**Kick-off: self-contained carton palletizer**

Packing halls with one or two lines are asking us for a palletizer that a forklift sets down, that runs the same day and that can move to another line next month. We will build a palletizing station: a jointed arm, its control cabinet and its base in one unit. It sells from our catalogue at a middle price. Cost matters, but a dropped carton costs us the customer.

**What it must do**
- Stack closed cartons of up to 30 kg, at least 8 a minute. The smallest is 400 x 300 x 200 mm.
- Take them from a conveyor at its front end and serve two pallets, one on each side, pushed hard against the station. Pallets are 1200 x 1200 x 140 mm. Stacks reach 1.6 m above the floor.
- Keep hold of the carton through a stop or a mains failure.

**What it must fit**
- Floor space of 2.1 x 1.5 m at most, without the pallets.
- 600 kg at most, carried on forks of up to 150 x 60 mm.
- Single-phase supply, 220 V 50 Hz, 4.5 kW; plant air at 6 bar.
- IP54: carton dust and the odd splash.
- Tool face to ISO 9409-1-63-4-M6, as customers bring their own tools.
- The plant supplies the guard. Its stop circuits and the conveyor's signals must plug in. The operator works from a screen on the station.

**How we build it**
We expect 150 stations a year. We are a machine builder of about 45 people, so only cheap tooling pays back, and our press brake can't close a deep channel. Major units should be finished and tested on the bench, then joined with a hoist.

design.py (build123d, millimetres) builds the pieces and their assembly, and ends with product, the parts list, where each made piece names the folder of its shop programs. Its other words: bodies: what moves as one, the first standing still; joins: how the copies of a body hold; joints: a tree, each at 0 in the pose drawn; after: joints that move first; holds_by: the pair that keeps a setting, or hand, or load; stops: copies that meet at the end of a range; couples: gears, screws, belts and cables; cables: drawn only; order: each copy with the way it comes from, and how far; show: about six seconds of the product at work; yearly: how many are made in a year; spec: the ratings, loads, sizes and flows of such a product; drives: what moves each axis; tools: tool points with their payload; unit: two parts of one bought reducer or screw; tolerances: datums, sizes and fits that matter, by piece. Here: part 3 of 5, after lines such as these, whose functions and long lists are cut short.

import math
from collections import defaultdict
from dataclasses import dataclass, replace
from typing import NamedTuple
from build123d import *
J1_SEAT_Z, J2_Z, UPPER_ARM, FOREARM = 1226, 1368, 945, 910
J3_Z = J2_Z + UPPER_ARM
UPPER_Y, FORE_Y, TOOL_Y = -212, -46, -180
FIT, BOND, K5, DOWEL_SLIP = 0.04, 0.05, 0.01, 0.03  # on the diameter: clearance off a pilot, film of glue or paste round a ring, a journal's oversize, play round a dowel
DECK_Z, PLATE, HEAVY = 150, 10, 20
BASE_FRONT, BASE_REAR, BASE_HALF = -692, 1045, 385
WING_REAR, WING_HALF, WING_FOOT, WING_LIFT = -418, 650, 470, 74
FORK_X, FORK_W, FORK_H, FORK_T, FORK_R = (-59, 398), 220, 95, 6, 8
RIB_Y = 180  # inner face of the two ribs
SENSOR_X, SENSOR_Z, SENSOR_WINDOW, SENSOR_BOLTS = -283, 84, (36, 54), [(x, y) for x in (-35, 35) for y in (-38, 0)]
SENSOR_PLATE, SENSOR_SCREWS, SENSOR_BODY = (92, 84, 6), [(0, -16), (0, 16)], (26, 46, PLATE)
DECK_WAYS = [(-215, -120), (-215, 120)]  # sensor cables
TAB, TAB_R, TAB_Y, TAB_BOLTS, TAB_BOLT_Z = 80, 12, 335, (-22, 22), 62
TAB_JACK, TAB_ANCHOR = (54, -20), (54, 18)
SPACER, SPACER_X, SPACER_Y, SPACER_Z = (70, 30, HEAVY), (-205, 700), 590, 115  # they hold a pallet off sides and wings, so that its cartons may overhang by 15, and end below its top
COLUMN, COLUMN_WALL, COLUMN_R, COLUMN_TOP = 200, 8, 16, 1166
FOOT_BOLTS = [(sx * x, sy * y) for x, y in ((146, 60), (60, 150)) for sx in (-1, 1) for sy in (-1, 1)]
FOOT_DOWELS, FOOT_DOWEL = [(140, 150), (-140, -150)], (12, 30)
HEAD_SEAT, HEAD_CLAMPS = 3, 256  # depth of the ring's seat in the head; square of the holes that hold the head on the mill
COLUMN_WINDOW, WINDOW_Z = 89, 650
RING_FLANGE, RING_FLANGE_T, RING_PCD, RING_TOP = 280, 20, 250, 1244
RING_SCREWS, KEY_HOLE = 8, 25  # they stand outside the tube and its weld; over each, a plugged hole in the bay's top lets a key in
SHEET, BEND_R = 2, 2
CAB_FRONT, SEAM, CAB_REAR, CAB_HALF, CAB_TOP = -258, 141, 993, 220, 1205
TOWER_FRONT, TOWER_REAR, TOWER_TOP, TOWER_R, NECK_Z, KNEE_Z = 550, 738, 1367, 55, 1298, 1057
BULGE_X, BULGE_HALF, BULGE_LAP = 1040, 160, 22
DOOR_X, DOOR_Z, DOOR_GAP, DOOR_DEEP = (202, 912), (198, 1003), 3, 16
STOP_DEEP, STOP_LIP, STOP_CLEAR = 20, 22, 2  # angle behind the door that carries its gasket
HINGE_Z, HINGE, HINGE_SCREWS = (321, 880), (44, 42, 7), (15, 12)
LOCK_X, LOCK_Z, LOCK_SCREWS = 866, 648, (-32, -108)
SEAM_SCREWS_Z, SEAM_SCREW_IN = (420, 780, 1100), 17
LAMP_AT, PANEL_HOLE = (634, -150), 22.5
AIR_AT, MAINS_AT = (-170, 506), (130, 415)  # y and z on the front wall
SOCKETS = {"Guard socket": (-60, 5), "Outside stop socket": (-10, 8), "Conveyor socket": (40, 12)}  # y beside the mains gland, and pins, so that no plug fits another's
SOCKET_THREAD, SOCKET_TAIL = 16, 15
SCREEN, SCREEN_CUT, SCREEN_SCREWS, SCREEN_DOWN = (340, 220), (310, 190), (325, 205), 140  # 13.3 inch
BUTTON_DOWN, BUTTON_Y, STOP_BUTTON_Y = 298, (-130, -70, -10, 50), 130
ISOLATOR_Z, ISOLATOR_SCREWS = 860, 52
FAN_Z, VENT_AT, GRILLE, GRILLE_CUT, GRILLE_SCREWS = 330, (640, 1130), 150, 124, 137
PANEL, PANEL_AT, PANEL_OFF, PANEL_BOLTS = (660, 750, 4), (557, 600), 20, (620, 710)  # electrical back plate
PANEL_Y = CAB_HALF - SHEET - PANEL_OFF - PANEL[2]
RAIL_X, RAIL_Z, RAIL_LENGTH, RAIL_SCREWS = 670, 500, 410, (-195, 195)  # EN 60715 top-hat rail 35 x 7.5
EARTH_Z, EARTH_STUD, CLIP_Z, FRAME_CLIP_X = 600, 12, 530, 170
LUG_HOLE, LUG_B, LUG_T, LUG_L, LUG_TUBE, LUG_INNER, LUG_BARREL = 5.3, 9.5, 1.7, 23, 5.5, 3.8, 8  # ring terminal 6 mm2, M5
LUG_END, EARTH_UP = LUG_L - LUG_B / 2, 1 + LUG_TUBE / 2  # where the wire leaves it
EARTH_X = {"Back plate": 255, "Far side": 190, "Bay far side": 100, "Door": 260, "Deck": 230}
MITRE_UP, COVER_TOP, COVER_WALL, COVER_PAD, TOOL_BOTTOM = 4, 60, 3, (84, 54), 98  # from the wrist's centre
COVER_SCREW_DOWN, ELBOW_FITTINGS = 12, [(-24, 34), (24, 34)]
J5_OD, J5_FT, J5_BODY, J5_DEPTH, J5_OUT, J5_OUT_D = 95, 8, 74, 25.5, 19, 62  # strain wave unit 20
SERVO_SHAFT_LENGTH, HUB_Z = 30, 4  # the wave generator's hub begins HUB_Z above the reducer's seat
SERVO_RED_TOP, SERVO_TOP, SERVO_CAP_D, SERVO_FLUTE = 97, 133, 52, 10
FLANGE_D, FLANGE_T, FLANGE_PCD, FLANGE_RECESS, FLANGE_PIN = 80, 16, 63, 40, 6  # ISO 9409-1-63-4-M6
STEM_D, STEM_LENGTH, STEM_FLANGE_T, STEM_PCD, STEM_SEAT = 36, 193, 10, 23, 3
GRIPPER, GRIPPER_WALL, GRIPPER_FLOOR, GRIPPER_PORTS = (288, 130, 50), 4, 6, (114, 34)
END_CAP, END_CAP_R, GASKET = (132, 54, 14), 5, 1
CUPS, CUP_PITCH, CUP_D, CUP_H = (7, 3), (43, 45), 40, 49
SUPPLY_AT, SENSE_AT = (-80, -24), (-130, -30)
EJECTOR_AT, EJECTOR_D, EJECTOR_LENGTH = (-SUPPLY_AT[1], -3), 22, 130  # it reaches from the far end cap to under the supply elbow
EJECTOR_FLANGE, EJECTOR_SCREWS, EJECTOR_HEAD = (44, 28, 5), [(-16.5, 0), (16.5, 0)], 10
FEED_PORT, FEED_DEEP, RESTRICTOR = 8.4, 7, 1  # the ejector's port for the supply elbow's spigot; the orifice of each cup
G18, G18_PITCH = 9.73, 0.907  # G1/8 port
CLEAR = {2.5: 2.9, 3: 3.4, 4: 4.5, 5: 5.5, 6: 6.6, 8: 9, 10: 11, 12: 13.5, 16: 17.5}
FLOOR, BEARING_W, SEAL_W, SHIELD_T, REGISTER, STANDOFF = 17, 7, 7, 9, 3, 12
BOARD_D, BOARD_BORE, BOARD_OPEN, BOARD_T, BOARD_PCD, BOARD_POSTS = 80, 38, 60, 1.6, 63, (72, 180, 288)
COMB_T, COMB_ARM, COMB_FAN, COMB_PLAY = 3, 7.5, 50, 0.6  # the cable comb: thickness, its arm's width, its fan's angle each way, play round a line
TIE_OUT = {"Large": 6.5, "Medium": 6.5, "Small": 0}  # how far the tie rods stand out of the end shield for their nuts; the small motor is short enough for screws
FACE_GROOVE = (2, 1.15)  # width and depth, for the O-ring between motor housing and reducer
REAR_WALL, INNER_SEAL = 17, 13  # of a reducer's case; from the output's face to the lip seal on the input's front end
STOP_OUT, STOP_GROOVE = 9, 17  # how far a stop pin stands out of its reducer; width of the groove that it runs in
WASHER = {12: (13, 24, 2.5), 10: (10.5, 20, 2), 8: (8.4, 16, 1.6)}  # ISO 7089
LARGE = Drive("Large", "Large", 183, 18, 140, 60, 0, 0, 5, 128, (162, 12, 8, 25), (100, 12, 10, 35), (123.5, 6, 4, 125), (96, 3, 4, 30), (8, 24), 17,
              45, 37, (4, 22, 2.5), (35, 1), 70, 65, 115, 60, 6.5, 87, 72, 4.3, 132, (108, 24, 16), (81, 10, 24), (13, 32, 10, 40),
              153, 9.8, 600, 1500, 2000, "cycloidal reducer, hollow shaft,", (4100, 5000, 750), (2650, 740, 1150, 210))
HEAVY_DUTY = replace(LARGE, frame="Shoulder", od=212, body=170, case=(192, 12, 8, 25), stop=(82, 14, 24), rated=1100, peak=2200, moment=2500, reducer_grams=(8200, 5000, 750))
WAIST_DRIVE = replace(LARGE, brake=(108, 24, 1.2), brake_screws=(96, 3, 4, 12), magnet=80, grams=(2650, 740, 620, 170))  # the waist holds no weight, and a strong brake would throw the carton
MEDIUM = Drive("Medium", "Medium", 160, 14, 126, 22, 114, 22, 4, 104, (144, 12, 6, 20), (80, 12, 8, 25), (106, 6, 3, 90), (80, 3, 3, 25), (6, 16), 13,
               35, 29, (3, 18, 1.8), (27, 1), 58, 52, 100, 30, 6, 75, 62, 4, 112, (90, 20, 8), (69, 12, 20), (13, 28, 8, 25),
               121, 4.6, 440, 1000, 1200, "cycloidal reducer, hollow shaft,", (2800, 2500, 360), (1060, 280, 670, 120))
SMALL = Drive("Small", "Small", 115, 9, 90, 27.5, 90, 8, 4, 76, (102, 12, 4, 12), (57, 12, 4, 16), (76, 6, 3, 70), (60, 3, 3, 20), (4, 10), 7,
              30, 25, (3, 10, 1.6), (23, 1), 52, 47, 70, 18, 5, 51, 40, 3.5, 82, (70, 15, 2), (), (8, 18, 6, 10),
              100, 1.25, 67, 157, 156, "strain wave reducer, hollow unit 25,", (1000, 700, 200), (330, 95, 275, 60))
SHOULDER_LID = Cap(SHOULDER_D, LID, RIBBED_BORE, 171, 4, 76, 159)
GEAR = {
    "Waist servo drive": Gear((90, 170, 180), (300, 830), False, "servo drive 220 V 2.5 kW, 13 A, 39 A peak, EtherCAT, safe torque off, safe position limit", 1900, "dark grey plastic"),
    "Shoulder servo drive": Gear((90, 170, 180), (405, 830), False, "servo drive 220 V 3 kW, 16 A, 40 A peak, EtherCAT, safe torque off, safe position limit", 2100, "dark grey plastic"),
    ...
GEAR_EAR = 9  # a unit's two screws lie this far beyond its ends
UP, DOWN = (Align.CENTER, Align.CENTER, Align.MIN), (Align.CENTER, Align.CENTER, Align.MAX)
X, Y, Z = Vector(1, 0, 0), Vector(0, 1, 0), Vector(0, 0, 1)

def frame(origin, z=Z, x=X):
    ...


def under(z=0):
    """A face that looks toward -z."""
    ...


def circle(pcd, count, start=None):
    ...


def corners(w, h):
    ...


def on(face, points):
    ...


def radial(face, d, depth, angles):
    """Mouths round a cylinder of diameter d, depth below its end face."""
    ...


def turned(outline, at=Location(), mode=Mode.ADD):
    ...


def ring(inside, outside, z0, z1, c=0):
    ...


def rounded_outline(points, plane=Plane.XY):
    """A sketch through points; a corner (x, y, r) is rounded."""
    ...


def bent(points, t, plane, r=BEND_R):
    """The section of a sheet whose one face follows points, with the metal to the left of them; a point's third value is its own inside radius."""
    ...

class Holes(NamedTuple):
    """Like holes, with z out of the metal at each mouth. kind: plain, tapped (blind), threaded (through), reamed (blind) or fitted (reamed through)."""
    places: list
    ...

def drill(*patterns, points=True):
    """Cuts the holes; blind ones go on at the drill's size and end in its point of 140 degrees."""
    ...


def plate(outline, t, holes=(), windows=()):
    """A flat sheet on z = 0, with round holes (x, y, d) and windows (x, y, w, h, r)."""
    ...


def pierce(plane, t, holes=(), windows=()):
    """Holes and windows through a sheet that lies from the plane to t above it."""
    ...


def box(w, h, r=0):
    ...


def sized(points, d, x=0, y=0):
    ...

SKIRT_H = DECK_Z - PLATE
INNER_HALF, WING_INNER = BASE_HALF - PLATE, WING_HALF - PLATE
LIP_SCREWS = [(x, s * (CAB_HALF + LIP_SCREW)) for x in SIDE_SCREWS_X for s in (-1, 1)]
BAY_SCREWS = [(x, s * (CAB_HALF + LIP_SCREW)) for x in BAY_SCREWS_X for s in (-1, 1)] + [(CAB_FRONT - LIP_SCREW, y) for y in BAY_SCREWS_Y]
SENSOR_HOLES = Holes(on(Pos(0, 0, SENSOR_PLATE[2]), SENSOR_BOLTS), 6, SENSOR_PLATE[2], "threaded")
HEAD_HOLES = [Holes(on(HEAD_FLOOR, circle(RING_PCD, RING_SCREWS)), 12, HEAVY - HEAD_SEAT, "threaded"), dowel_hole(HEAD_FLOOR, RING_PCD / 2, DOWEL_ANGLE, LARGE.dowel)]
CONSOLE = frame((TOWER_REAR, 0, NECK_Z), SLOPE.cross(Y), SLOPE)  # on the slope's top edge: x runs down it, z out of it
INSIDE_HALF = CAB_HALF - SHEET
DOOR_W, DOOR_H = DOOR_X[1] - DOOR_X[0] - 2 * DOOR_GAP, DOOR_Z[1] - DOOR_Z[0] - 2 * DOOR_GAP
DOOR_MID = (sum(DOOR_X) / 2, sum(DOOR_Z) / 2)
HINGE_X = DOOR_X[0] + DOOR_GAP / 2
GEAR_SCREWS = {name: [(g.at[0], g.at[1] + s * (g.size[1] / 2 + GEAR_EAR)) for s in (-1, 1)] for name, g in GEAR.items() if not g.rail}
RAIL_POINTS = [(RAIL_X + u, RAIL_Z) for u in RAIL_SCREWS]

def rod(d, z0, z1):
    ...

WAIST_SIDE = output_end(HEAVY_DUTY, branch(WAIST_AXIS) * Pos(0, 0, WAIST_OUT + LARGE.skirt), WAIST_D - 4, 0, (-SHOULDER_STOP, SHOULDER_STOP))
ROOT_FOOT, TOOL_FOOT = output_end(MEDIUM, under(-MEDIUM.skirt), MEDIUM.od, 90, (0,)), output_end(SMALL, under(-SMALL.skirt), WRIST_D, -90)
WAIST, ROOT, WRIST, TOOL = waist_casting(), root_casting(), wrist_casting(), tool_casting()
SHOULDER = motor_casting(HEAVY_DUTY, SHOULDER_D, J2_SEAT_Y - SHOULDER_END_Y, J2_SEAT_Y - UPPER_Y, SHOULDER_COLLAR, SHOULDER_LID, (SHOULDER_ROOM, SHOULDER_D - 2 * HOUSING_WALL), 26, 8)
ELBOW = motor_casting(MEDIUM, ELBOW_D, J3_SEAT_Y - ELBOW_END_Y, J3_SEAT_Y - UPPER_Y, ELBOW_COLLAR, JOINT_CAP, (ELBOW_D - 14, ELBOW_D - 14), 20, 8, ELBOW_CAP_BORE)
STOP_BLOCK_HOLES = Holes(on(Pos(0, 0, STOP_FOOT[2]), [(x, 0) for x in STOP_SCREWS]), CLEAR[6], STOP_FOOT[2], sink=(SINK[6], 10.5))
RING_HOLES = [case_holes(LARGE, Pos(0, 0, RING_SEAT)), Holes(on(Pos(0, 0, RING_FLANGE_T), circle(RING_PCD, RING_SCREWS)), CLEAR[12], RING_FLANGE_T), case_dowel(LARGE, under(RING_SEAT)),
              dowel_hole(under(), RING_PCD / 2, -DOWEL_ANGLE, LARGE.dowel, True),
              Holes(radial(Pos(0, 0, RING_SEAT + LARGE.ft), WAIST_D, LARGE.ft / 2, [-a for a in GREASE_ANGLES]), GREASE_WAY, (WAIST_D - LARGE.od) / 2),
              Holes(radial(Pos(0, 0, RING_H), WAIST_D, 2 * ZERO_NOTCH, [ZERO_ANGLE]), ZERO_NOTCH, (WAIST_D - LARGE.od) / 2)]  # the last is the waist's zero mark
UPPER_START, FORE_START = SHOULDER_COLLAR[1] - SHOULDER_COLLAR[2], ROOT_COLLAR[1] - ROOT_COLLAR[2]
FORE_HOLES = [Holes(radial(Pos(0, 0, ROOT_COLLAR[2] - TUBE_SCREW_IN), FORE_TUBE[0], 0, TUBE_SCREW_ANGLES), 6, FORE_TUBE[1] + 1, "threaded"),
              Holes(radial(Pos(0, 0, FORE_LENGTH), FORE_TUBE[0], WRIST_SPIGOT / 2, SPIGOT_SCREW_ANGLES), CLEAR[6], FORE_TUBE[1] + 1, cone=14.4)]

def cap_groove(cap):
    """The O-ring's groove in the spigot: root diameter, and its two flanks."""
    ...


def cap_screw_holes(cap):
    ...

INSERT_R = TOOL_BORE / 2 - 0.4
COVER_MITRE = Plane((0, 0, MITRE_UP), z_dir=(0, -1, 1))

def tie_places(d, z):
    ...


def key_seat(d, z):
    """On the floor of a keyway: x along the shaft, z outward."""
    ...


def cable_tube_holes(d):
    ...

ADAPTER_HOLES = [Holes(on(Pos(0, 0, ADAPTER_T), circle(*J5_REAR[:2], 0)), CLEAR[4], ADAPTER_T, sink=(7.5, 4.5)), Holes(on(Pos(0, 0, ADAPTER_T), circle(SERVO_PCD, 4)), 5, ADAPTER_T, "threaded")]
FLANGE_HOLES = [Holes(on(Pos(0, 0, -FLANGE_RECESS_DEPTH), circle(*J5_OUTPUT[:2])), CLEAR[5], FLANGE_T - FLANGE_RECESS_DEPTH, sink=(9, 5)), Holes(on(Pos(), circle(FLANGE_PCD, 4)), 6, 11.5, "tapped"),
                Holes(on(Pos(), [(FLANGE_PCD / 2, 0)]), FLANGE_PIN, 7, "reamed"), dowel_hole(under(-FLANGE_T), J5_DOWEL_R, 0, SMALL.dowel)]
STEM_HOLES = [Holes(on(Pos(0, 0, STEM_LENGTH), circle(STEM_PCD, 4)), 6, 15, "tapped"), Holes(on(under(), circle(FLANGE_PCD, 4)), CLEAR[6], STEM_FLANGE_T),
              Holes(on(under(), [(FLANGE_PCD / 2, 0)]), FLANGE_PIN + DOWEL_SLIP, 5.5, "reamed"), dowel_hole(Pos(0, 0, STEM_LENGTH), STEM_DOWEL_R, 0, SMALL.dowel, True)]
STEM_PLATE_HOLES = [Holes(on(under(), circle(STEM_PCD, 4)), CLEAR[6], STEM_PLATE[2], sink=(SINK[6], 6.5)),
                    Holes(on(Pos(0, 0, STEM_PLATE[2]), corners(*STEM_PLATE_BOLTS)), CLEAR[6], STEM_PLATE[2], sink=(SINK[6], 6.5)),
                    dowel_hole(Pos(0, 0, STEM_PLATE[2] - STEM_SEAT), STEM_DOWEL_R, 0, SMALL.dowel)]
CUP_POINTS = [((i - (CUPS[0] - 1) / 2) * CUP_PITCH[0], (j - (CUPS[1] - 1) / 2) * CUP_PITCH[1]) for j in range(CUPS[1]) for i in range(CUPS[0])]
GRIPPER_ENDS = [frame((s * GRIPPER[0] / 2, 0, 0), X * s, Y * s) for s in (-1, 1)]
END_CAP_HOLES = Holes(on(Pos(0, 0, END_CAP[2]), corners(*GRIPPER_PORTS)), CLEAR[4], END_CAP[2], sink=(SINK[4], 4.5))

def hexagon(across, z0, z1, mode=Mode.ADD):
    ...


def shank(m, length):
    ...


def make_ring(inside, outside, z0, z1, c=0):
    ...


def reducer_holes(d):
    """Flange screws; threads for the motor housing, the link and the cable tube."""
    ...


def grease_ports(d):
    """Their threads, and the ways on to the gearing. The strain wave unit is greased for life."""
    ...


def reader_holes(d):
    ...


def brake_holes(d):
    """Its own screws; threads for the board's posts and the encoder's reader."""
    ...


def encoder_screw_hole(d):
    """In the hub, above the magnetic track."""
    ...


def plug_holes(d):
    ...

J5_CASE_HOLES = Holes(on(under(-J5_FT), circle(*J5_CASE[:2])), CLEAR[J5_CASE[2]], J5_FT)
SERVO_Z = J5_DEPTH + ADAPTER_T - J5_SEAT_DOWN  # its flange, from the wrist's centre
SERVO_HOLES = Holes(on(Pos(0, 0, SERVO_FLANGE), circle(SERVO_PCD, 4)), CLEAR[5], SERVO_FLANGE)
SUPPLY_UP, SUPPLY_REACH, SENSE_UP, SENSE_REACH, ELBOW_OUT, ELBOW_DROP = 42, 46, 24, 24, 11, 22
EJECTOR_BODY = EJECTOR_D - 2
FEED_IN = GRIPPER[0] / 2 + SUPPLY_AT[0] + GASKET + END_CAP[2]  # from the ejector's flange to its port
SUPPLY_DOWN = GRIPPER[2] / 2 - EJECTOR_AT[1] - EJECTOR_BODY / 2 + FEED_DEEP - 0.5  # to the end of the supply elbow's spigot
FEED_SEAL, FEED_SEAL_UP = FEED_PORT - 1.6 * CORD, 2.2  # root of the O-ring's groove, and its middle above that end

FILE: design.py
def make_bellows_cup():
    r = CUP_D / 2
    outside = [(7, -5), (7, -13), (r - 1.5, -19), (r - 1.5, -21), (11.5, -26), (r - 1.5, -31), (r - 1.5, -33), (11.5, -39), (r, -CUP_H)]
    with BuildPart() as cup:
        turned(outside + [(x - 2, z) for x, z in outside[:1:-1]] + [(4, -13), (4, -5)])
    return cup.part


def make_air_head(up, reach, d, back, spigot=False):
    """A G1/8 stem with a barrel lying across it; the spigot under its thread plugs into the ejector."""
    down = SUPPLY_DOWN if spigot else 5
    with BuildPart() as head:
        turned([(0, -5), (G18 / 2, -5, 0.5), (G18 / 2, 0), (6, 0), (6, up), (0, up)])
        if spigot:
            turned([(0, -down), (FEED_PORT / 2 - 0.2, -down, 0.4), (FEED_PORT / 2 - 0.2, 0), (0, 0)])
            turned(ring(FEED_SEAL, FEED_PORT, FEED_SEAL_UP - down - 1, FEED_SEAL_UP - down + 1), mode=Mode.SUBTRACT)
        hexagon(14, 0, 5)
        turned(ring(0, d, -back, reach - 5, 1.5), frame((0, 0, up), X, Z))
        turned(rod(4, -down, up), mode=Mode.SUBTRACT)
        turned(rod(5, -3, reach), frame((0, 0, up), X, Z), Mode.SUBTRACT)
    return head.part


def make_vacuum_ejector():
    """Its flange is screwed on the end cap, z = 0; it is fed from above and draws through two windows. Its nozzles and flap valves are left out"""
    m, r, t = EJECTOR_D / 2 - FIT / 2, EJECTOR_BODY / 2, END_CAP[2]
    with BuildPart() as ejector:
        turned([(0, -EJECTOR_LENGTH), (r, -EJECTOR_LENGTH, 1), (r, -t), (m, -t, 0.5), (m, 0), (r + 1, 0), (r + 1, EJECTOR_HEAD, 1.5), (0, EJECTOR_HEAD)])
        plate(box(*EJECTOR_FLANGE[:2], 6), EJECTOR_FLANGE[2], sized(EJECTOR_SCREWS, CLEAR[4]))
        turned(rod(12, 12 - FEED_IN, EJECTOR_HEAD), mode=Mode.SUBTRACT)
        pierce(Plane.XZ.offset(-m), EJECTOR_D, [(0, -z, 10) for z in (35, 55)])
        drill(Holes([frame((0, r, -FEED_IN), Y, Z)], FEED_PORT, FEED_DEEP, cone=FEED_PORT + 1.2))
    return ejector.part


def make_release_collar():
    return make_ring(5, 15, 0, 5, 1)


def make_bulkhead_elbow():
    """On the cover's face, z = 0; the hose leaves toward -y."""
    with BuildPart() as elbow:
        turned([(0, -13), (6, -13, 0.6), (6, 0), (9.5, 0), (9.5, 4), (8.5, 5), (8.5, ELBOW_OUT + 4), (5, ELBOW_OUT + 8.5), (0, ELBOW_OUT + 8.5)])
        turned(ring(0, 14, 0, ELBOW_DROP, 1), frame((0, 0, ELBOW_OUT), -Y, Z))
        turned(rod(4, -13, ELBOW_OUT + 2.5), mode=Mode.SUBTRACT)
        turned(rod(5, -3, ELBOW_DROP), frame((0, 0, ELBOW_OUT), -Y, Z), Mode.SUBTRACT)
    return elbow.part


# ================================================================ cabinet fittings; each has the wall's outside on z = 0
BARREL = 26  # how far the M22 barrel of a panel fitting reaches in


def make_panel_fitting(head, bore=0):
    with BuildPart() as fitting:
        turned([(bore / 2, -BARREL), (11, -BARREL, 1), (11, 0), *head, (bore / 2, head[-1][1])])
    return fitting.part


def make_push_button():
    return make_panel_fitting([(14.5, 0), (14.5, 11, 1.5), (11, 11), (11, 10)])


def make_stop_button():
    return make_panel_fitting([(15, 0), (15, 12), (11, 12), (11, 20), (20, 22), (20, 30), (15, 34)])


def make_lamp_foot():
    return make_panel_fitting([(37, 0), (37, 22)])


def make_lamp_dome():
    with BuildPart() as dome:
        with BuildSketch(Plane.XZ):
            Ellipse(38, 35)
            Rectangle(38, 35, align=(Align.MIN, Align.MIN), mode=Mode.INTERSECT)
        revolve(axis=Axis.Z)
    return dome.part


def make_cable_gland(m, length, across, hexagon_h, dome, h, bore):
    with BuildPart() as gland:
        turned([*shank(m, length), (m / 2, hexagon_h + 2), (dome / 2, hexagon_h + 2), (dome / 2, h - 6), (m / 2, h), (0, h)])
        hexagon(across, 0, hexagon_h)
        turned(rod(bore, -length, h), mode=Mode.SUBTRACT)
    return gland.part


def make_window_bush():
    r = COLUMN_WINDOW / 2 - 0.1
    with BuildPart() as bush:
        turned([(r - 2.5, -COLUMN_WALL - 2, 1), (r, -COLUMN_WALL - 2), (r, 0), (r + 4, 0), (r + 4, 2), (r - 2.5, 2, 1)])
    return bush.part


def make_hole_plug():
    r = KEY_HOLE / 2
    with BuildPart() as plug:
        turned([(0, 0), (r - 2.5, 0), (r - 2.5, -SHEET - 2), (r - 0.5, -SHEET - 2), (r + 0.8, -SHEET - 0.4), (r + 0.8, -SHEET), (r, -SHEET), (r, 0), (r + 3, 0), (r + 3, 1.5, 0.8), (0, 1.5)])
    return plug.part


def make_signal_socket():
    """IEC 61076-2-101, M12 x 1 inside. Its contacts are left out"""
    r = SOCKET_THREAD / 2
    with BuildPart() as socket:
        turned([(0, -SOCKET_TAIL), (r, -SOCKET_TAIL, 0.6), (r, 0), (10, 0), (10, 4, 0.4), (6, 4), (6, -5), (4.2, -5), (4.2, 3.5), (0, 3.5)])
    return socket.part


def make_cable_clamp():
    """On its weld plate, z = 0; the cable runs along x."""
    up = MAINS_AT[0] - COLUMN / 2
    with BuildPart() as clamp:
        plate(box(30, 36, 3), up + 13)
        pierce(Plane.YZ.offset(-15), 30, [(0, up, 12)])
    return clamp.part


def make_air_plug():
    return make_panel_fitting([(13, 0), (13, 5), (7.5, 5), (7.5, 26), (6, 28), (6, 34), (8, 36), (8, 56)], 7)


def bezel_holes(w, h):
    return Holes(on(under(), corners(w, h)), 4, 6.5, "tapped")


SCREEN_HOLES, GRILLE_HOLES, ISOLATOR_HOLES = bezel_holes(*SCREEN_SCREWS[::-1]), bezel_holes(GRILLE_SCREWS, GRILLE_SCREWS), bezel_holes(ISOLATOR_SCREWS, ISOLATOR_SCREWS)
SCREEN_DEEP, FAN_DEEP, ISOLATOR_DEEP = 45, 60, 60


def make_touch_screen():
    with BuildPart() as screen:
        plate(box(*SCREEN[::-1], 6), 8)
        pierce(Plane.XY.offset(7.5), 1, windows=[(0, 0, 166, 294, 1)])
        Box(SCREEN_CUT[1] - 2, SCREEN_CUT[0] - 2, SCREEN_DEEP, align=DOWN)
        drill(SCREEN_HOLES, points=False)
    return screen.part


def make_grille(deep):
    """Louvred filter holder; the deep one has a fan behind it."""
    with BuildPart() as grille:
        plate(box(GRILLE, GRILLE, 5), 8)
        Box(GRILLE_CUT - 2, GRILLE_CUT - 2, deep, align=DOWN)
        turned(rod(114, -deep, 2), mode=Mode.SUBTRACT)
        pierce(Plane.XY.offset(2), 6, windows=[(0, 13 * k, 116, 7, 1) for k in range(-4, 5)])
        if deep > 30:
            turned(rod(44, -deep, -deep + 30))
            with Locations((0, 0, -deep)), PolarLocations(39, 4):
                Box(38, 6, 4, align=UP)
        drill(GRILLE_HOLES, points=False)
    return grille.part


def make_isolator():
    with BuildPart() as switch:
        plate(box(66, 66, 4), 8)
        turned(rod(46, -ISOLATOR_DEEP, 0))
        turned(ring(0, 52, 8, 16, 1))
        with Locations((0, 0, 16)):
            Box(12, 50, 16, align=UP)
        drill(ISOLATOR_HOLES, points=False)
    return switch.part


def leaf_holes(side):
    return Holes(on(under(), [(side * HINGE_SCREWS[0], s * HINGE_SCREWS[1]) for s in (-1, 1)]), 4, 6.5, "tapped")


def make_hinge_leaf(side):
    """The frame's leaf (-1) has the outer knuckles and the pin, the door's (1) the middle knuckle."""
    w, h, t = HINGE
    pin = frame((0, 0, t), Y, X)
    with BuildPart() as leaf:
        with Locations((side * (w / 4 + 3), 0, 0)):
            Box(w / 2 - 6, h, t, align=UP)
        for y0, y1 in [(-h / 4 + 0.1, h / 4 - 0.1)] if side > 0 else [(-h / 2, -h / 4), (h / 4, h / 2)]:
            turned(rod(11, y0, y1), pin)
            with Locations((side * 4, (y0 + y1) / 2, 2)):
                Box(6, y1 - y0, t - 2, align=UP)
        turned(rod(4 + 0.1 * (side > 0), -h / 2, h / 2), pin, Mode.SUBTRACT if side > 0 else Mode.ADD)
        drill(leaf_holes(side), points=False)
    return leaf.part


LOCK_HOLES = Holes(on(under(), [(0, -v) for v in LOCK_SCREWS]), 4, 6.5, "tapped")
CAM_Z, CAM_T, CAM_SQUARE = -SHEET - STOP_DEEP, 3, 7
SPINDLE_HOLE = Holes([under(CAM_Z - CAM_T + 0.2)], 5, 11.5, "tapped")


def make_lock_body():
    with BuildPart() as body:
        plate([(-17, -124, 4), (17, -124, 4), (17, 22, 4), (-17, 22, 4)], 9)
        chamfer(body.faces().sort_by(Axis.Z)[-1].edges(), 1.5)
        turned(rod(22, CAM_Z + 0.2, 0))
        turned(rod(10.1, CAM_Z, 9), mode=Mode.SUBTRACT)
        drill(LOCK_HOLES, points=False)
    return body.part


def make_lock_handle():
    with BuildPart() as handle:
        extrude(rounded_outline([(-9, -78), (9, -78), (14, 14, 8), (-14, 14, 8)], Plane.XY.offset(9.2)), 15, dir=Z)
        extrude(rounded_outline([(-10, -122, 7), (10, -122, 7), (10, -76, 3), (-10, -76, 3)], Plane.XY.offset(9.2)), 18, dir=Z)
        with Locations((0, -107, 27.2)):  # key cylinder
            Cylinder(7, 2, align=UP)
        turned(rod(10, CAM_Z, 9.2))
        with Locations((0, 0, CAM_Z)):
            Box(CAM_SQUARE, CAM_SQUARE, CAM_T - 0.2, align=DOWN)
        drill(SPINDLE_HOLE, points=False)
    return handle.part


def make_lock_cam():
    with BuildPart() as cam:
        plate([(-10, -10, 8), (42, -10, 5), (42, 10, 5), (-10, 10, 8)], CAM_T)
        for side in (-1, 1):  # ramps that draw the door in
            extrude(rounded_outline([(side * 3, CAM_T), (side * 10, CAM_T), (side * 10, 0.8)], Plane.YZ.offset(18)), 24, dir=X, mode=Mode.SUBTRACT)
        Box(CAM_SQUARE + 0.05, CAM_SQUARE + 0.05, CAM_T, align=UP, mode=Mode.SUBTRACT)
    return cam.part


def make_door_gasket():
    with BuildPart() as gasket:
        plate(box(DOOR_W + 6, DOOR_H + 6, 3), 6, windows=[(0, 0, DOOR_W - 14, DOOR_H - 14, 3)])
    return gasket.part


SENSOR_THREADS = Holes(on(under(), SENSOR_SCREWS), 3, 7, "tapped")


def make_pallet_sensor():
    with BuildPart() as sensor:
        plate(box(*SENSOR_BODY[:2], 2), SENSOR_BODY[2])
        pierce(Plane.XY.offset(SENSOR_BODY[2] - 0.5), 1, windows=[(0, 0, 16, 34, 2)])
        drill(SENSOR_THREADS, points=False)
    return sensor.part

def make_rail():
    with BuildPart() as rail:
        extrude(bent([(-17.5, 6.5), (-13.5, 6.5), (-13.5, 0), (13.5, 0), (13.5, 6.5), (17.5, 6.5)], 1, Plane.YZ, 0.5), RAIL_LENGTH / 2, both=True)
        pierce(Plane.XY, 1, [(x, 0, CLEAR[4]) for x in RAIL_SCREWS])
    return rail.part


def make_gear(name):
    """A housed unit standing on z = 0: on the rail by its clip, or on the plate by two ears."""
    (w, h, d), rail = GEAR[name].size, GEAR[name].rail
    with BuildPart() as unit:
        with Locations((0, 0, 4 * rail)):
            Box(w, h, d - 4 * rail, align=UP)
        chamfer(unit.faces().sort_by(Axis.Z)[-1].edges(), 2)
        pierce(Plane.XY.offset(d - 1), 1, windows=[(0, h / 4, w - 12, h / 5, 1)])  # display or label
        pierce(Plane.XY.offset(d - 4), 4, [(x * 9, -h / 2 + 10, 5) for x in range(1 - w // 22, w // 22)])  # terminal screws
        if rail:
            extrude(rounded_outline([(-17, 4), (17, 4), (17, 6.5), (17.5, 6.5), (17.5, 7.5), (-17.5, 7.5), (-17.5, 6.5), (-17, 6.5)], Plane.YZ), w, both=True, mode=Mode.SUBTRACT)
        else:
            plate(box(24, h + 4 * GEAR_EAR, 4), 3, [(0, s * (h / 2 + GEAR_EAR), CLEAR[4]) for s in (-1, 1)])
        if "drive" in name:
            with Locations(*[(0, h / 2, z) for z in range(20, d - 30, 16)]):  # vents
                Box(w - 16, 6, 6, mode=Mode.SUBTRACT)
    return unit.part


def make_earth_stud():  # its flange is kept bare of paint
    with BuildPart() as stud:
        turned([(0, 0), (7, 0), (7, 1), (2.5, 1), (2.5, EARTH_STUD, 0.5), (0, EARTH_STUD)])
    return stud.part


def make_earth_lug():
    with BuildPart() as lug:
        with BuildSketch():
            Circle(LUG_B / 2)
            with Locations((LUG_B / 4, 0)):
                Rectangle(LUG_B / 2 + 0.2, LUG_B)
            Circle(LUG_HOLE / 2, mode=Mode.SUBTRACT)
        extrude(amount=LUG_T)
        with BuildSketch(Plane.YZ.offset(LUG_B / 2)), Locations((0, LUG_T / 2)):  # the flat palm opens into the tube
            RectangleRounded(LUG_B, LUG_T, 0.2 * LUG_T)
        with BuildSketch(Plane.YZ.offset(LUG_END - LUG_BARREL)), Locations((0, LUG_TUBE / 2)):
            RectangleRounded(LUG_TUBE, LUG_TUBE, LUG_TUBE / 2 - 0.02)
        loft()
        turned(ring(LUG_INNER, LUG_TUBE, LUG_END - LUG_BARREL, LUG_END), frame((0, 0, LUG_TUBE / 2), X, Z))
        with Locations((LUG_END - LUG_BARREL + 1.3, 0, LUG_TUBE)):  # to see that the wire is home
            Cylinder(0.8, LUG_TUBE, mode=Mode.SUBTRACT)
    return lug.part


def make_wire_clip():
    """On its adhesive pad, z = 0; the wire runs along x."""
    with BuildPart() as clip:
        plate(box(20, 20, 2), 1.5)
        Box(10, 8, 7.5, align=UP)
        pierce(Plane.YZ.offset(-5), 10, [(0, EARTH_UP, 4.2)])
    return clip.part


def make_mains_plug():
    with BuildPart() as plug:
        turned([(0, 0), (10, 0), (14, 25), (25, 35), (25, 95), (21.5, 95), (21.5, 130), (18, 130), (18, 100), (0, 100)])
    return plug.part


# ================================================================ where the copies stand, what joins them, and their order
PLACES, BODIES, JOINS, FASTENERS = defaultdict(list), defaultdict(list), [], {}
SCREW_STANDARDS = {"Cap screw": "ISO4762", "Button screw": "ISO7380", "Countersunk screw": "ISO10642", "Hexagon bolt": "ISO4017", "Set screw": "ISO4026"}
LOCKED = {"Cap screw": " with thread lock", "Countersunk screw": " with thread lock", "Button screw": " with locking patch", "Set screw": " with thread lock"}


def put(piece, body, *places):
    """Sets copies of a piece on a body; gives their names."""
    PLACES[piece] += places
    names = [f"{piece}-{len(PLACES[piece]) - k}" for k in reversed(range(len(places)))]
    BODIES[body] += names
    return names


def join(how, names, *others):
    JOINS.extend([a, b, how] for a in names for group in others for b in group)
    return names


def numbers(vector):
    return [round(v, 5) + 0.0 for v in Vector(vector)]


def way(place):
    return Plane(place).z_dir


def step(names, direction=None, travel=0):
    return {"put": names, "from": numbers(direction), "travel": travel} if direction else {"put": names}


def path(names, *moves):
    return {"put": names, "path": [numbers(move) for move in moves]}


def from_below(names, travel):
    """Each copy comes up through the cabinet's open bottom, along the free lane behind the door."""
    places = [PLACES[piece][int(number) - 1] for piece, number in (name.rsplit("-", 1) for name in names)]
    return [path([name], way(at) * travel, Y * (-60 - (at * Pos(0, 0, travel)).position.Y), -Z * at.position.Z) for name, at in zip(names, places)]


def inside_screws(m, length, body, at, seats, travel):
    return [move for outward in screws("Button screw", m, length, body, at, seats) for move in from_below(outward["put"], travel)]


def built_aside(name, steps, direction, travel):
    return [{"group": name, "steps": steps}, step([f"@{name}"], direction, travel)]


def screws(kind, m, length, body, at, seats, travel=None):
    """Steps that drive a screw at each seat."""
    piece = f"{kind} M{m:g}x{length}" + LOCKED.get(kind, "")
    FASTENERS[piece] = {"bought": f"{SCREW_STANDARDS[kind]} M{m:g}x{length}", "finish": "blackened steel" if kind == "Countersunk screw" else "zinc steel"}
    by_way = defaultdict(list)
    for seat in seats:
        by_way[tuple(numbers(way(at * seat)))] += put(piece, body, at * seat)
    return [step(names, direction, travel or length + 10) for direction, names in by_way.items()]


def clocking(dowel, into, body, at, hole):
    """The step that presses a diamond pin to the bottom of its hole, with its lands square to the way to the pilot."""
    piece, mouth = "Diamond pin {}x{}".format(*dowel), at * hole.places[0]
    FASTENERS[piece] = {"bought": "diamond locating pin {} p6 x {}, hardened".format(*dowel), "material": "bearing steel 100Cr6", "finish": "bright steel", "grams": round(dowel[0] ** 2 * dowel[1] * 0.005, 1)}
    return [step(join("press", put(piece, body, mouth * Pos(0, 0, -hole.depth)), into), way(mouth), dowel[1] + 30)]


def sunk(holes):
    """Seats of countersunk heads."""
    return [p * Pos(0, 0, -0.5 if holes.d > 4 else (6.72 - holes.cone) / 2) for p in holes.places]


def behind(holes, t=SHEET):
    """Seats for screws that come through a sheet into a fitting's threads."""
    return [p * Pos(0, 0, t) for p in holes.places]


STATION, HERE = "station", Location()
FACING = frame((0, 0, 0), -Y, X)  # a sheet that stands in x and z, its thickness toward -y
ACROSS = frame((0, 0, 0), X, Y)  # a sheet that stands in y and z, its thickness toward +x


EARTH_STUDS = {"Deck": Pos(EARTH_X["Deck"], 60, DECK_Z), "Column tube": frame((COLUMN / 2, 70, EARTH_Z), X, -Z), "Door": frame((EARTH_X["Door"], -INSIDE_HALF, EARTH_Z), Y, -Z),
               **{piece: frame((EARTH_X[piece], y, EARTH_Z), -Y, -Z) for piece, y in (("Back plate", PANEL_Y), ("Far side", INSIDE_HALF), ("Bay far side", INSIDE_HALF))}}
DOOR_CLIP, FRAME_CLIP = [frame((x, -INSIDE_HALF, CLIP_Z), Y, -Z) for x in (EARTH_X["Door"], FRAME_CLIP_X)]


def earth_stud(piece, body=STATION):
    at = EARTH_STUDS[piece]
    stud = join("weld", put("Earth stud", body, at), [f"{piece}-1"])
    return [step(names, way(at), 20) for names in (stud, *[put(part, body, at * Pos(0, 0, z)) for part, z in (("Earth lug", 1), ("Earth lock washer", 1 + LUG_T), ("Earth nut", 2.2 + LUG_T))])]


def build_base():
    deck = put("Deck", STATION, Pos(0, 0, SKIRT_H))
    front = join("weld", put("Front plate", STATION, Pos(BASE_FRONT, 0, 0) * ACROSS), deck)
    ribs = join("weld", put("Base rib", STATION, Pos(0, -RIB_Y, 0) * FACING, Pos(0, RIB_Y + PLATE, 0) * FACING), deck, front)
    pad = join("weld", put("Column pad", STATION, Pos(0, 0, SKIRT_H - HEAVY)), deck)
    rear = join("weld", put("Rear plate", STATION, Pos(BASE_REAR - PLATE, 0, 0) * ACROSS), deck, ribs)
    skirts = join("weld", put("Skirt", STATION, Pos(0, -INNER_HALF, 0) * FACING, Pos(0, BASE_HALF, 0) * FACING), deck, rear)
    tunnels = join("weld", put("Fork tunnel", STATION, *[Pos(x, 0, 0) for x in FORK_X]), ribs, skirts)
    sides = join("weld", put("Wing side", STATION, Pos(WING_REAR - PLATE, 0, 0) * ACROSS, frame((WING_REAR, 0, 0), -X, -Y)), deck)
    ends = join("weld", put("Wing end", STATION, *[Pos((BASE_FRONT + WING_REAR) / 2, y, (SKIRT_H + WING_LIFT) / 2) * FACING for y in (WING_HALF, -WING_INNER)]), deck, front)
    spacers = put("Pallet spacer", STATION, *[frame((x, s * BASE_HALF, SPACER_Z), Y * s, X) for s in (-1, 1) for x in SPACER_X],
                  *[frame((WING_REAR, s * SPACER_Y, SPACER_Z), X, Y) for s in (1, -1)])
    held_by = [skirts[0], skirts[0], skirts[1], skirts[1], *sides]
    JOINS.extend([a, b, "weld"] for a, b in [*zip(sides, ends), *zip(sides, skirts[::-1]), *zip(spacers, held_by)])
    steps = [step(deck)] + [step(names, -Z, 160) for names in (front, ribs, pad, rear, skirts, tunnels, sides, ends, spacers)] + earth_stud("Deck")
    for at in on(Pos(0, 0, DECK_Z), DECK_WAYS) + [frame((SENSOR_X, s * (RIB_Y + PLATE), SENSOR_Z), Y * s, X) for s in (-1, 1)]:
        steps += [step(put("Sensor cable gland", STATION, at), way(at), 15)]
    for at in [frame((x, s * TAB_Y, 0), Z, X * out) for x, out in ((BASE_REAR, 1), (BASE_FRONT, -1)) for s in (-1, 1)]:
        steps += [step(put("Anchor tab", STATION, at), Plane(at).x_dir, 40)]
        steps += screws("Hexagon bolt", 10, 20, STATION, at, [frame((PLATE, y, TAB_BOLT_Z), X, Y) for y in TAB_BOLTS], 22)
        steps += [step(put("Lock nut", STATION, at * Pos(*TAB_JACK, PLATE)), Z, 15)]
        steps += screws("Hexagon bolt", 12, 25, STATION, at, [Pos(*TAB_JACK, 25)], 15)  # levelling screw
    for k, at in enumerate(SENSORS):
        face = at * Pos(0, 0, SENSOR_PLATE[2])
        parts = [step(put("Sensor plate", STATION, at)), step(put("Pallet sensor", STATION, face), way(at), 20), *screws("Cap screw", 3, 12, STATION, face, behind(SENSOR_THREADS, SENSOR_PLATE[2]))]
        steps += [{"group": f"pallet sensor {k + 1}", "steps": parts}, path([f"@pallet sensor {k + 1}"], way(at) * -25, -Z * 150)]
        steps += screws("Button screw", 6, 16, STATION, at, behind(SENSOR_HOLES, PLATE))
    return steps


def build_column():
    foot = put("Column foot", STATION, Pos(0, 0, DECK_Z))
    tube = join("weld", put("Column tube", STATION, Pos(0, 0, DECK_Z + HEAVY)), foot)
    gussets = join("weld", put("Gusset", STATION, *[Rot(0, 0, 90 * k) * Pos(COLUMN / 2, PLATE / 2, DECK_Z + HEAVY) * FACING for k in range(4)]), foot, tube)
    head = join("weld", put("Column head", STATION, Pos(0, 0, COLUMN_TOP + HEAD_SEAT - HEAVY)), tube)
    clamp = join("weld", put("Mains cable clamp", STATION, frame((0, COLUMN / 2, MAINS_AT[1]), Y, X)), tube)
    bush = join("glue", put("Window bush", STATION, Pos(COLUMN / 2, 0, WINDOW_Z) * ACROSS), tube)
    steps = built_aside("column", [step(foot), step(tube, Z, 50), step(gussets, Z, 900), step(head, Z, 50), step(clamp, Y, 20), *earth_stud("Column tube"), step(bush, X, 20)], Z, 100)
    bolts = screws("Hexagon bolt", 16, 50, STATION, Pos(0, 0, DECK_Z + HEAVY), on(HERE, FOOT_BOLTS))[0]["put"]
    pins = join("press", put("Dowel pin 12x30", STATION, *on(Pos(0, 0, DECK_Z - PLATE), FOOT_DOWELS)), foot)
    steps += [path([name], Z * 60, Vector(point) / 2) for name, point in zip(bolts + pins, FOOT_BOLTS + FOOT_DOWELS)]  # in from the side, under the head
    steps += clocking(LARGE.dowel, head, STATION, PLACES["Column head"][0], HEAD_HOLES[1])
    ring_at = Pos(0, 0, COLUMN_TOP)
    mount = put("Mounting ring", STATION, ring_at)
    seats = [ring_at * p for p in RING_HOLES[1].seats()]
    steps += [step(mount, Z, 50), step(put("Washer M12", STATION, *seats), Z, 70), *screws("Cap screw", 12, 40, STATION, Pos(0, 0, WASHER[12][2]), seats)]
    return steps + clocking(LARGE.dowel, mount, STATION, ring_at, RING_HOLES[2])


def panel_fitting(piece, at, *more):
    return [step(put(piece, STATION, at) + list(more), way(at), BARREL + 10), *from_below(put("Panel nut", STATION, at * under(-SHEET)), BARREL + 5)]


def bezel(piece, at, holes, deep):
    return [step(put(piece, STATION, at), way(at), deep + 10), *inside_screws(4, 8, STATION, at, behind(holes), deep + 10)]


def build_shell():
    far = put("Far side", STATION, HERE)
    spacers = join("weld", put("Weld spacer", STATION, *on(Pos(PANEL_AT[0], INSIDE_HALF, PANEL_AT[1]) * FACING, corners(*PANEL_BOLTS))), far)
    near = put("Door side", STATION, HERE)
    edge, (x, z) = STOP_CLEAR + SHEET, DOOR_MID
    uprights = join("weld", put("Door stop upright", STATION, frame((DOOR_X[0] - edge, -INSIDE_HALF, z), -Y, X), frame((DOOR_X[1] + edge, -INSIDE_HALF, z), -Y, -X)), near)
    rails = join("weld", put("Door stop rail", STATION, frame((x, -INSIDE_HALF, DOOR_Z[0] - edge), -Y, Z), frame((x, -INSIDE_HALF, DOOR_Z[1] + edge), -Y, -Z)), near, uprights)
    roof = join("weld", put("Roof", STATION, HERE), far, near)
    console = join("weld", put("Console panel", STATION, HERE), far, near, roof)
    rear = join("weld", put("Rear panel", STATION, HERE), far, near)
    top = join("weld", put("Rear top", STATION, Pos(CAB_REAR, 0, KNEE_Z - SHEET)), rear)
    visor = join("weld", put("Visor", STATION, Pos(TOWER_REAR, 0, TOWER_TOP)), roof, far, near)
    stud, *earthing = earth_stud("Far side")
    steps = [step(far), step(spacers, -Y, 30), stud, *[step(names, -Y, 50) for names in (roof, console, rear)],
             *built_aside("door frame", [step(near), step(rails, Y, 40), step(uprights, Y, 40)], -Y, 60), step(top, X, 60), step(visor, X, 60)]
    steps += from_below([part["put"][0] for part in earthing] + join("glue", put("Wire clip", STATION, FRAME_CLIP), near), 20)
    lamp = Pos(*LAMP_AT, TOWER_TOP)
    steps += panel_fitting("Dome lamp foot", lamp, *put("Dome lamp lens", STATION, lamp * Pos(0, 0, 22)))
    steps += bezel("Touch screen", CONSOLE * Pos(SCREEN_DOWN, 0), SCREEN_HOLES, SCREEN_DEEP)
    for piece, y in zip(("Start button", "Pause button", "Reset button", "Brake release button", "Emergency stop button"), (*BUTTON_Y, STOP_BUTTON_Y)):
        steps += panel_fitting(piece, CONSOLE * Pos(BUTTON_DOWN, y))
    steps += bezel("Isolator", Pos(BULGE_X, 0, ISOLATOR_Z) * ACROSS, ISOLATOR_HOLES, ISOLATOR_DEEP) + bezel("Filter fan", Pos(BULGE_X, 0, FAN_Z) * ACROSS, GRILLE_HOLES, FAN_DEEP)
    return steps + bezel("Outlet filter", frame((VENT_AT[0], CAB_HALF, VENT_AT[1]), Y, X), GRILLE_HOLES, 20)


def build_electrics():
    face = Pos(0, PANEL_Y, 0) * FACING
    back = Pos(PANEL_AT[0], PANEL_Y + PANEL[2], PANEL_AT[1]) * FACING
    steps = [step(put("Back plate", STATION, back))]
    rail = put("Mounting rail", STATION, face * Pos(RAIL_X, RAIL_Z))
    steps += [step(rail, -Y, 20)]
    for name, gear in sorted(GEAR.items(), key=lambda item: item[1].at[0]):
        unit = put(name, STATION, face * Pos(*gear.at))
        if gear.rail:
            steps += [step(join("snap", unit, rail), -Y, 20)]
        else:
            steps += [step(unit, -Y, 20), *screws("Button screw", 4, 8, STATION, face * Pos(0, 0, 3), on(HERE, GEAR_SCREWS[name]))]
    steps[2:2] = screws("Button screw", 4, 8, STATION, face * Pos(0, 0, 1), on(HERE, RAIL_POINTS))
    steps[1:1] = earth_stud("Back plate")
    return built_aside("back plate", steps, -Y, 460) + screws("Cap screw", 8, 16, STATION, back * Pos(0, 0, PANEL[2]), on(HERE, corners(*PANEL_BOLTS)))


def build_door():
    wall = Pos(0, -CAB_HALF, 0) * FACING
    hinges, lock = on(wall, [(HINGE_X, z) for z in HINGE_Z]), wall * Pos(LOCK_X, LOCK_Z)
    gasket = join("glue", put("Door gasket", STATION, wall * Pos(*DOOR_MID, -STOP_DEEP)), ["Door stop upright-1", "Door stop upright-2", "Door stop rail-1", "Door stop rail-2"])
    door = [step(put("Door", "door", wall * Pos(*DOOR_MID))), *earth_stud("Door", "door"), step(join("glue", put("Wire clip", "door", DOOR_CLIP), ["Door-1"]), Y, 20)]
    for at in hinges:
        door += [step(put("Hinge door leaf", "door", at) + put("Hinge frame leaf", STATION, at), -Y, 20), *screws("Button screw", 4, 8, "door", at, behind(leaf_holes(1)))]
    handle = put("Lock handle", "latch", lock)
    door += [step(put("Lock body", "door", lock) + handle, -Y, 40), *screws("Button screw", 4, 8, "door", lock, behind(LOCK_HOLES))]
    steps = [step(gasket, -Y, 40), *built_aside("door", door, -Y, 60)]
    for at in hinges:
        steps += inside_screws(4, 8, STATION, at, behind(leaf_holes(-1)), 40)
    cam = lock * Pos(0, 0, CAM_Z - CAM_T)
    return steps + [path(put("Lock cam", "latch", cam), Y * 40, -Z * LOCK_Z), *inside_screws(5, 10, "latch", cam, [under()], 20)]


def build_bay():
    cover = put("Bay cover", STATION, HERE)
    far = join("weld", put("Bay far side", STATION, HERE), cover)
    top = join("weld", put("Bay top", STATION, Pos(0, 0, CAB_TOP - SHEET)), cover, far)
    seats = [frame((SEAM - SHEET, s * (CAB_HALF - SEAM_SCREW_IN), z), -X, Y) for s in (-1, 1) for z in SEAM_SCREWS_Z]
    nuts = join("press", put("Clinch nut", STATION, *seats[:3]), cover) + join("press", put("Clinch nut", STATION, *seats[3:]), far)
    parts = [step(cover), step(far, Y, 20), step(top, Z, 20), *earth_stud("Bay far side"), step(nuts, -X, 10), *panel_fitting("Air inlet", AIR_INLET)]
    parts += [step(put("Cable gland", STATION, MAINS_INLET), -X, 20), *from_below(put("Gland nut", STATION, MAINS_INLET * under(-SHEET)), 15)]
    for piece, at in zip(SOCKETS, SIGNAL_INLETS):
        parts += [step(put(piece, STATION, at), -X, SOCKET_TAIL + 10), *from_below(put("Socket nut", STATION, at * under(-SHEET)), SOCKET_TAIL + 5)]
    return built_aside("front bay", parts, -X, 60) + inside_screws(5, 8, STATION, HERE, [p * under(-2 * SHEET) for p in seats], 20)


def build_cabinet():
    """It is finished on the bench and lowered over the column."""
    steps = built_aside("cabinet", build_shell() + build_bay() + build_electrics() + build_door(), Z, 1150)
    steps += screws("Button screw", 6, 12, STATION, Pos(0, 0, DECK_Z + SHEET), on(HERE, LIP_SCREWS + BAY_SCREWS))
    return steps + [step(join("snap", put("Key hole plug", STATION, *on(Pos(0, 0, CAB_TOP), circle(RING_PCD, RING_SCREWS))), ["Bay top-1"]), Z, 20)]


def build_drive(d, joint, at, case, output):
    """The steps on the bench: case and output are the bodies that carry the two sides of the reducer."""
    rotor, rear, front = f"{joint} rotor", way(at), -way(at)

    def part(piece, body, z=0):
        kind = d.frame if piece.startswith("reducer") else d.brake_name if piece.startswith("brake") else d.size
        return put(f"{kind} {piece}", body, at * Pos(0, 0, z))

    def bearing(z):
        return join("press", part("bearing inner ring", rotor, z), shaft) + part("bearing outer ring", case, z)

    reducer, flange_, input_ = part("reducer case", case), part("reducer output", output), part("reducer input", rotor)
    steps = [step(reducer + flange_ + input_ + put(f"{d.frame} reducer seal", output, at * under(d.face + INNER_SEAL + SEAL_W)))]
    steps += [step(put("Grease plug", case, at * p * Pos(0, 0, -0.5)), way(at * p), 20) for p in grease_ports(d)[0].places]
    if d.stop:
        tip = at * Pos(d.stop[0], 0, -d.ft - STOP_OUT)
        pin = join("press", put(f"{d.frame} stop pin", case, tip), reducer)
        steps += [step(pin, front, 45)]
        if d is WAIST_DRIVE:
            steps += [step(join("glue", put("Large stop buffer", case, tip), pin), front, 45)]
    housing = part("motor housing", case)
    stator = join("glue", part("motor stator", case, d.stack_z), housing)  # heat-conducting epoxy, cured at 120 C: the can shrinks on as it cools, and never runs so hot again
    seals = [step(join("press", part("shaft seal", case, d.depth), housing), front, 20), step(part("face O-ring", case, d.depth + FACE_GROOVE[1] / 2), front, 20)]
    steps += built_aside(f"{joint} motor housing", [step(housing), step(stator, rear, d.can_end), *seals], rear, 30)
    shaft = part("rotor shaft", rotor)
    magnets = join("glue", part("motor rotor", rotor, d.stack_z), shaft)
    keys = put(KEYS[d.size], rotor, *[at * key_seat(d, z) for z in d.keys])
    spindle = [step(shaft), step(magnets, rear, d.back), step(bearing(d.floor - BEARING_W), front, 50), step(bearing(d.can_end - REGISTER), rear, 70), step(keys, Plane(at).x_dir, 10)]
    steps += built_aside(f"{joint} spindle", spindle, rear, d.can_end + 30)
    steps += [step(part("wave washer", case, d.can_end - REGISTER + BEARING_W), rear, 60), step(part("end shield", case), rear, 60)]
    seats = [at * p for p in tie_places(d, d.brake_z)]
    if out := TIE_OUT[d.size]:
        steps += [step(put(f"{d.size} tie rod", case, *[p * Pos(0, 0, out) for p in seats]), rear, d.ties[3] + 10), step(put(f"{d.size} tie rod nut", case, *seats), rear, 30)]
    else:
        steps += screws("Cap screw", *d.ties[2:], case, HERE, seats)
    steps += [step(part("motor plug", case), rear, 50), *screws("Cap screw", 2.5, 12, case, at, plug_holes(d).seats()), step(part("brake", case) + part("brake hub", rotor), rear, 50)]
    steps += screws("Cap screw", d.brake_screws[2], d.brake_screws[3], case, at, brake_holes(d)[0].seats())
    steps += [step(part("encoder ring", rotor, d.back) + part("encoder reader", case), rear, 20), *screws("Cap screw", 2.5, 12, case, at, reader_holes(d).seats())]
    steps += screws("Set screw", 3, 4, rotor, at * Pos(0, 0, d.back), behind(encoder_screw_hole(d), 4 - (d.ring_d - d.shaft + FIT) / 2))
    posts = brake_holes(d)[1].places
    steps += [step(put("Standoff", case, *[at * p for p in posts]), rear, 20), step(put("Joint board", case, at * Pos(0, 0, d.board_z)), rear, 20)]
    on_board, combed = at * Pos(0, 0, STANDOFF + BOARD_T), d is not WAIST_DRIVE
    steps += screws("Cap screw", 3, 8, case, on_board, posts[1:2] if combed else posts)
    tube = part("cable tube", output, d.tube_z)
    steps += [step(tube, front, d.tube_length + 10), *screws("Countersunk screw", 3, 10, output, at * Pos(0, 0, d.tube_z), sunk(cable_tube_holes(d)))]
    for end in (at * under(d.tube_z), at * Pos(0, 0, d.tube_z + d.tube_length)):
        steps += [step(join("glue", put(f"{d.size} cable bush", output, end), tube), way(end), 20)]
    if combed:
        steps += [step(part("cable comb", case, d.board_z + BOARD_T), rear, 20), *screws("Cap screw", 3, 10, case, on_board * Pos(0, 0, COMB_T), posts[::2])]
    MOTORS[joint] = stator + magnets, input_ + flange_
    return built_aside(f"{joint} drive", steps, front, d.board_z + 30) + screws("Cap screw", d.case[2], d.case[3], case, at, reducer_holes(d)[0].seats(), 50)


def fit_out(d, link, body, at, output):
    """The pin and the stop blocks of a link's end, before it goes on its reducer."""
    steps, out = clocking(d.dowel, link, body, at, output.dowel), way(at * output.end.face)
    for seat in (at * block for block in output.end.blocks()):
        block = put("Stop block", body, seat)
        steps += [step(block, out, 30), *screws("Cap screw", 6, 16, body, seat, STOP_BLOCK_HOLES.seats(), 40)]
        if d is not LARGE:
            steps += [step(join("press", put("Stop pad", body, *[seat * p for p in STOP_BLOCK_HOLES.places]), block), out, 20)]
    return steps


def output_screws(d, body, at, spots, travel):
    m, seats, steps = d.output[2], [p * Pos(0, 0, -spots.depth) for p in spots.places], []
    if m in WASHER:
        steps = [step(put(f"Washer M{m}", body, *[at * p for p in seats]), way(at * seats[0]), travel)]
        seats = [p * Pos(0, 0, WASHER[m][2]) for p in seats]
    return steps + screws("Cap screw", m, d.output[3], body, at, seats, travel)


def close_with(piece, cap, body, face):
    lid = put(piece, body, face)
    seal = put(f"{piece} O-ring", body, face * Pos(0, 0, sum(cap_groove(cap)[1:]) / 2))
    steps = built_aside(f"{lid[0]} with its seal", [step(lid), {"put": seal, "in_place": "opened"}], way(face), 40)
    seats = cap_screw_holes(cap).seats()
    if cap is SHOULDER_LID:  # tie rods run through the ribbed cover
        rods, nuts = put("Tie rod", body, *[face * p * Pos(0, 0, 4) for p in seats]), put("Tie rod nut", body, *[face * p for p in seats])
        return steps + [step(rods, way(face), cap.screw + 10), step(nuts, way(face), 15)]
    return steps + screws("Cap screw", cap.thread, cap.screw, body, face, seats)


def build_upper_arm():
    shoulder = put("Shoulder housing", "upper arm", J2)
    tube = put("Upper arm tube", "upper arm", frame((0, UPPER_Y, J2_Z + UPPER_START), Z, -Y))
    elbow = put("Elbow housing", "upper arm", J3)
    join("glue", tube, shoulder, elbow)  # epoxy, cured in a jig that sets the axes
    steps = [step(shoulder), step(tube, Z, 90), step(elbow, Z, 70)]
    steps += screws("Countersunk screw", 8, 35, "upper arm", J2, sunk(SHOULDER.holes[1])) + screws("Countersunk screw", 8, 20, "upper arm", J3, sunk(ELBOW.holes[1]))
    steps += clocking(LARGE.dowel, shoulder, "upper arm", J2, SHOULDER.holes[3]) + clocking(MEDIUM.dowel, elbow, "upper arm", J3, ELBOW.holes[3])
    steps += build_drive(HEAVY_DUTY, "shoulder", J2, "upper arm", "waist") + build_drive(MEDIUM, "elbow", J3, "upper arm", "forearm")
    return built_aside("upper arm", steps, -Y, 60) + output_screws(LARGE, "waist", WAIST_AT, WAIST_SIDE.spots, 200)


def build_forearm():
    root = put("Forearm root", "forearm", ROOT_AT)
    tube = put("Forearm tube", "forearm", frame((-FORE_START, FORE_Y, J3_Z), -X, Y))
    wrist = put("Wrist housing", "forearm", J4)
    join("glue", tube, root, wrist)  # epoxy, cured in a jig that sets the axes
    steps = [step(root), step(tube, -X, 80), step(wrist, -X, 70)]
    steps += screws("Countersunk screw", 6, 20, "forearm", ROOT_AT, sunk(ROOT.holes[1])) + screws("Countersunk screw", 6, 12, "forearm", PLACES["Forearm tube"][0], sunk(FORE_HOLES[1]))
    steps += fit_out(MEDIUM, root, "forearm", ROOT_AT, ROOT_FOOT) + clocking(SMALL.dowel, wrist, "forearm", J4, WRIST.holes[3])
    steps += build_drive(SMALL, "wrist", J4, "forearm", "wrist") + screws("Button screw", 5, 8, "forearm", J4, WRIST.holes[4].seats())
    return built_aside("forearm", steps + build_wrist(), Y, 60) + output_screws(MEDIUM, "forearm", ROOT_AT, ROOT_FOOT.spots, 150)


def build_wrist():
    housing = put("Tool housing", "wrist", TOOL_AT)
    parts = [step(housing), *fit_out(SMALL, housing, "wrist", TOOL_AT, TOOL_FOOT), *clocking(SMALL.dowel, housing, "wrist", TOOL_AT, TOOL.holes[4])]
    steps = built_aside("tool housing", parts, -Y, 40) + output_screws(SMALL, "wrist", TOOL_AT, TOOL_FOOT.spots, 120)
    hub, output = put("Tool reducer input", "tool rotor", J5), put("Tool reducer output", "tool", J5)
    steps += [step(put("Tool reducer case", "wrist", J5) + output, -Z, 70), *screws("Cap screw", 4, 16, "wrist", J5, J5_CASE_HOLES.seats(), 40)]
    adapter, servo = J5 * Pos(0, 0, J5_DEPTH), CENTRE * Pos(0, 0, SERVO_Z)
    steps += [path(put("Servo adapter", "wrist", adapter), Z * 5, -Y, Z * 125), *screws("Cap screw", 4, 16, "wrist", adapter, ADAPTER_HOLES[0].seats(), 110)]
    motor = put("Tool servo motor", "wrist", servo) + put("Tool servo rotor", "tool rotor", servo)
    encoder = put("Tool servo encoder housing", "wrist", CENTRE * Pos(0, 0, COVER_TOP)) + put("Tool servo encoder cap", "wrist", CENTRE * Pos(0, 0, SERVO_RED_TOP))
    steps += built_aside("tool servo", [step(motor + encoder), step(hub, -Z, 30), *screws("Cap screw", 5, 12, "tool rotor", J5, [under(HUB_Z)])], Z, 130)
    steps += screws("Cap screw", 5, 16, "wrist", servo, SERVO_HOLES.seats(), 170)
    MOTORS["tool"] = motor, hub + output
    cover = put("Tool motor cover", "wrist", CENTRE)
    parts = [step(cover)]
    for at in radial(CENTRE * Pos(0, 0, -COVER_SCREW_DOWN), 2 * INSERT_R - 0.8, 0, (0, 180)):
        parts += [step(join("press", put("Heat-set insert", "wrist", at), cover), way(at), 20)]  # melted in
    for at in AIR_ELBOWS:
        parts += [step(put("Air elbow", "wrist", at), -Y, 20), step(put("Elbow nut", "wrist", at * under(-COVER_WALL)), Y, 15)]
    parts += [step(join("glue", put("Servo seal", "wrist", CENTRE), cover), -Z, 130), step(join("glue", put("Mitre seal", "wrist", CENTRE), cover), -COVER_MITRE.z_dir, 30)]
    return steps + built_aside("tool motor cover", parts, Z, 200) + screws("Countersunk screw", 3, 12, "wrist", TOOL_AT, sunk(TOOL.holes[2]))

def build_tool():
    flange_ = put("Tool flange", "tool", FLANGE_AT)
    steps = built_aside("tool flange", [step(flange_), *clocking(SMALL.dowel, flange_, "tool", FLANGE_AT, FLANGE_HOLES[3])], -Z, 40)
    steps += screws("Cap screw", 5, 12, "tool", FLANGE_AT, FLANGE_HOLES[0].seats(), 30)
    pin = join("press", put("Dowel pin", "tool", FLANGE_AT * Pos(FLANGE_PCD / 2, 0, -7)), flange_)
    steps += [step(pin, -Z, 20), step(put("Tool stem", "tool", FLANGE_AT), -Z, 30), *screws("Cap screw", 6, 20, "tool", FLANGE_AT, [p * under(-STEM_FLANGE_T) for p in STEM_HOLES[1].places])]
    foot = GRIPPER_AT * Pos(0, 0, GRIPPER[2] / 2)
    plate_ = put("Stem plate", "tool", foot)
    steps += built_aside("stem plate", [step(plate_), *clocking(SMALL.dowel, plate_, "tool", foot, STEM_PLATE_HOLES[2])], -Z, 20)
    steps += screws("Cap screw", 6, 20, "tool", foot, STEM_PLATE_HOLES[0].seats())
    parts = [step(put("Gripper body", "tool", GRIPPER_AT))]
    for piece, end in zip(("Ejector end cap", "Gripper end cap"), (GRIPPER_AT * e for e in GRIPPER_ENDS)):
        cap = end * Pos(0, 0, GASKET)
        parts += [step(put("Gripper gasket", "tool", end), way(end), 10), step(put(piece, "tool", cap), way(end), 20), *screws("Cap screw", 4, 20, "tool", cap, END_CAP_HOLES.seats())]
    parts += [step(put("Vacuum ejector", "tool", EJECTOR_SEAT), -X, EJECTOR_LENGTH + 10)]
    parts += screws("Cap screw", 4, 12, "tool", EJECTOR_SEAT * Pos(0, 0, EJECTOR_FLANGE[2]), on(HERE, EJECTOR_SCREWS))
    cups = on(GRIPPER_AT * Pos(0, 0, -GRIPPER[2] / 2), CUP_POINTS)
    parts += [step(put("Suction cup nipple", "tool", at) + put("Bellows suction cup", "tool", at), -Z, 15) for at in cups]
    steps += built_aside("gripper", parts, -Z, 80) + screws("Cap screw", 6, 20, "tool", foot, STEM_PLATE_HOLES[1].seats())
    for piece, point, up, reach in (("Sensing elbow", SENSE_AT, SENSE_UP, SENSE_REACH), ("Supply elbow", SUPPLY_AT, SUPPLY_UP, SUPPLY_REACH)):
        at = foot * Pos(*point)
        fitting = step(put(piece, "tool", at) + put(f"{piece} collar", "tool", at * frame((reach - 5, 0, up), X, Z)))
        if piece == "Supply elbow":  # its spigot enters the ejector's port as it is screwed in
            seal = put("Feed O-ring", "tool", at * Pos(0, 0, FEED_SEAL_UP - SUPPLY_DOWN))
            steps += built_aside("supply elbow", [fitting, {"put": seal, "in_place": "opened"}], Z, SUPPLY_DOWN + 10)
        else:
            steps += [step(fitting["put"], Z, 15)]
    return steps
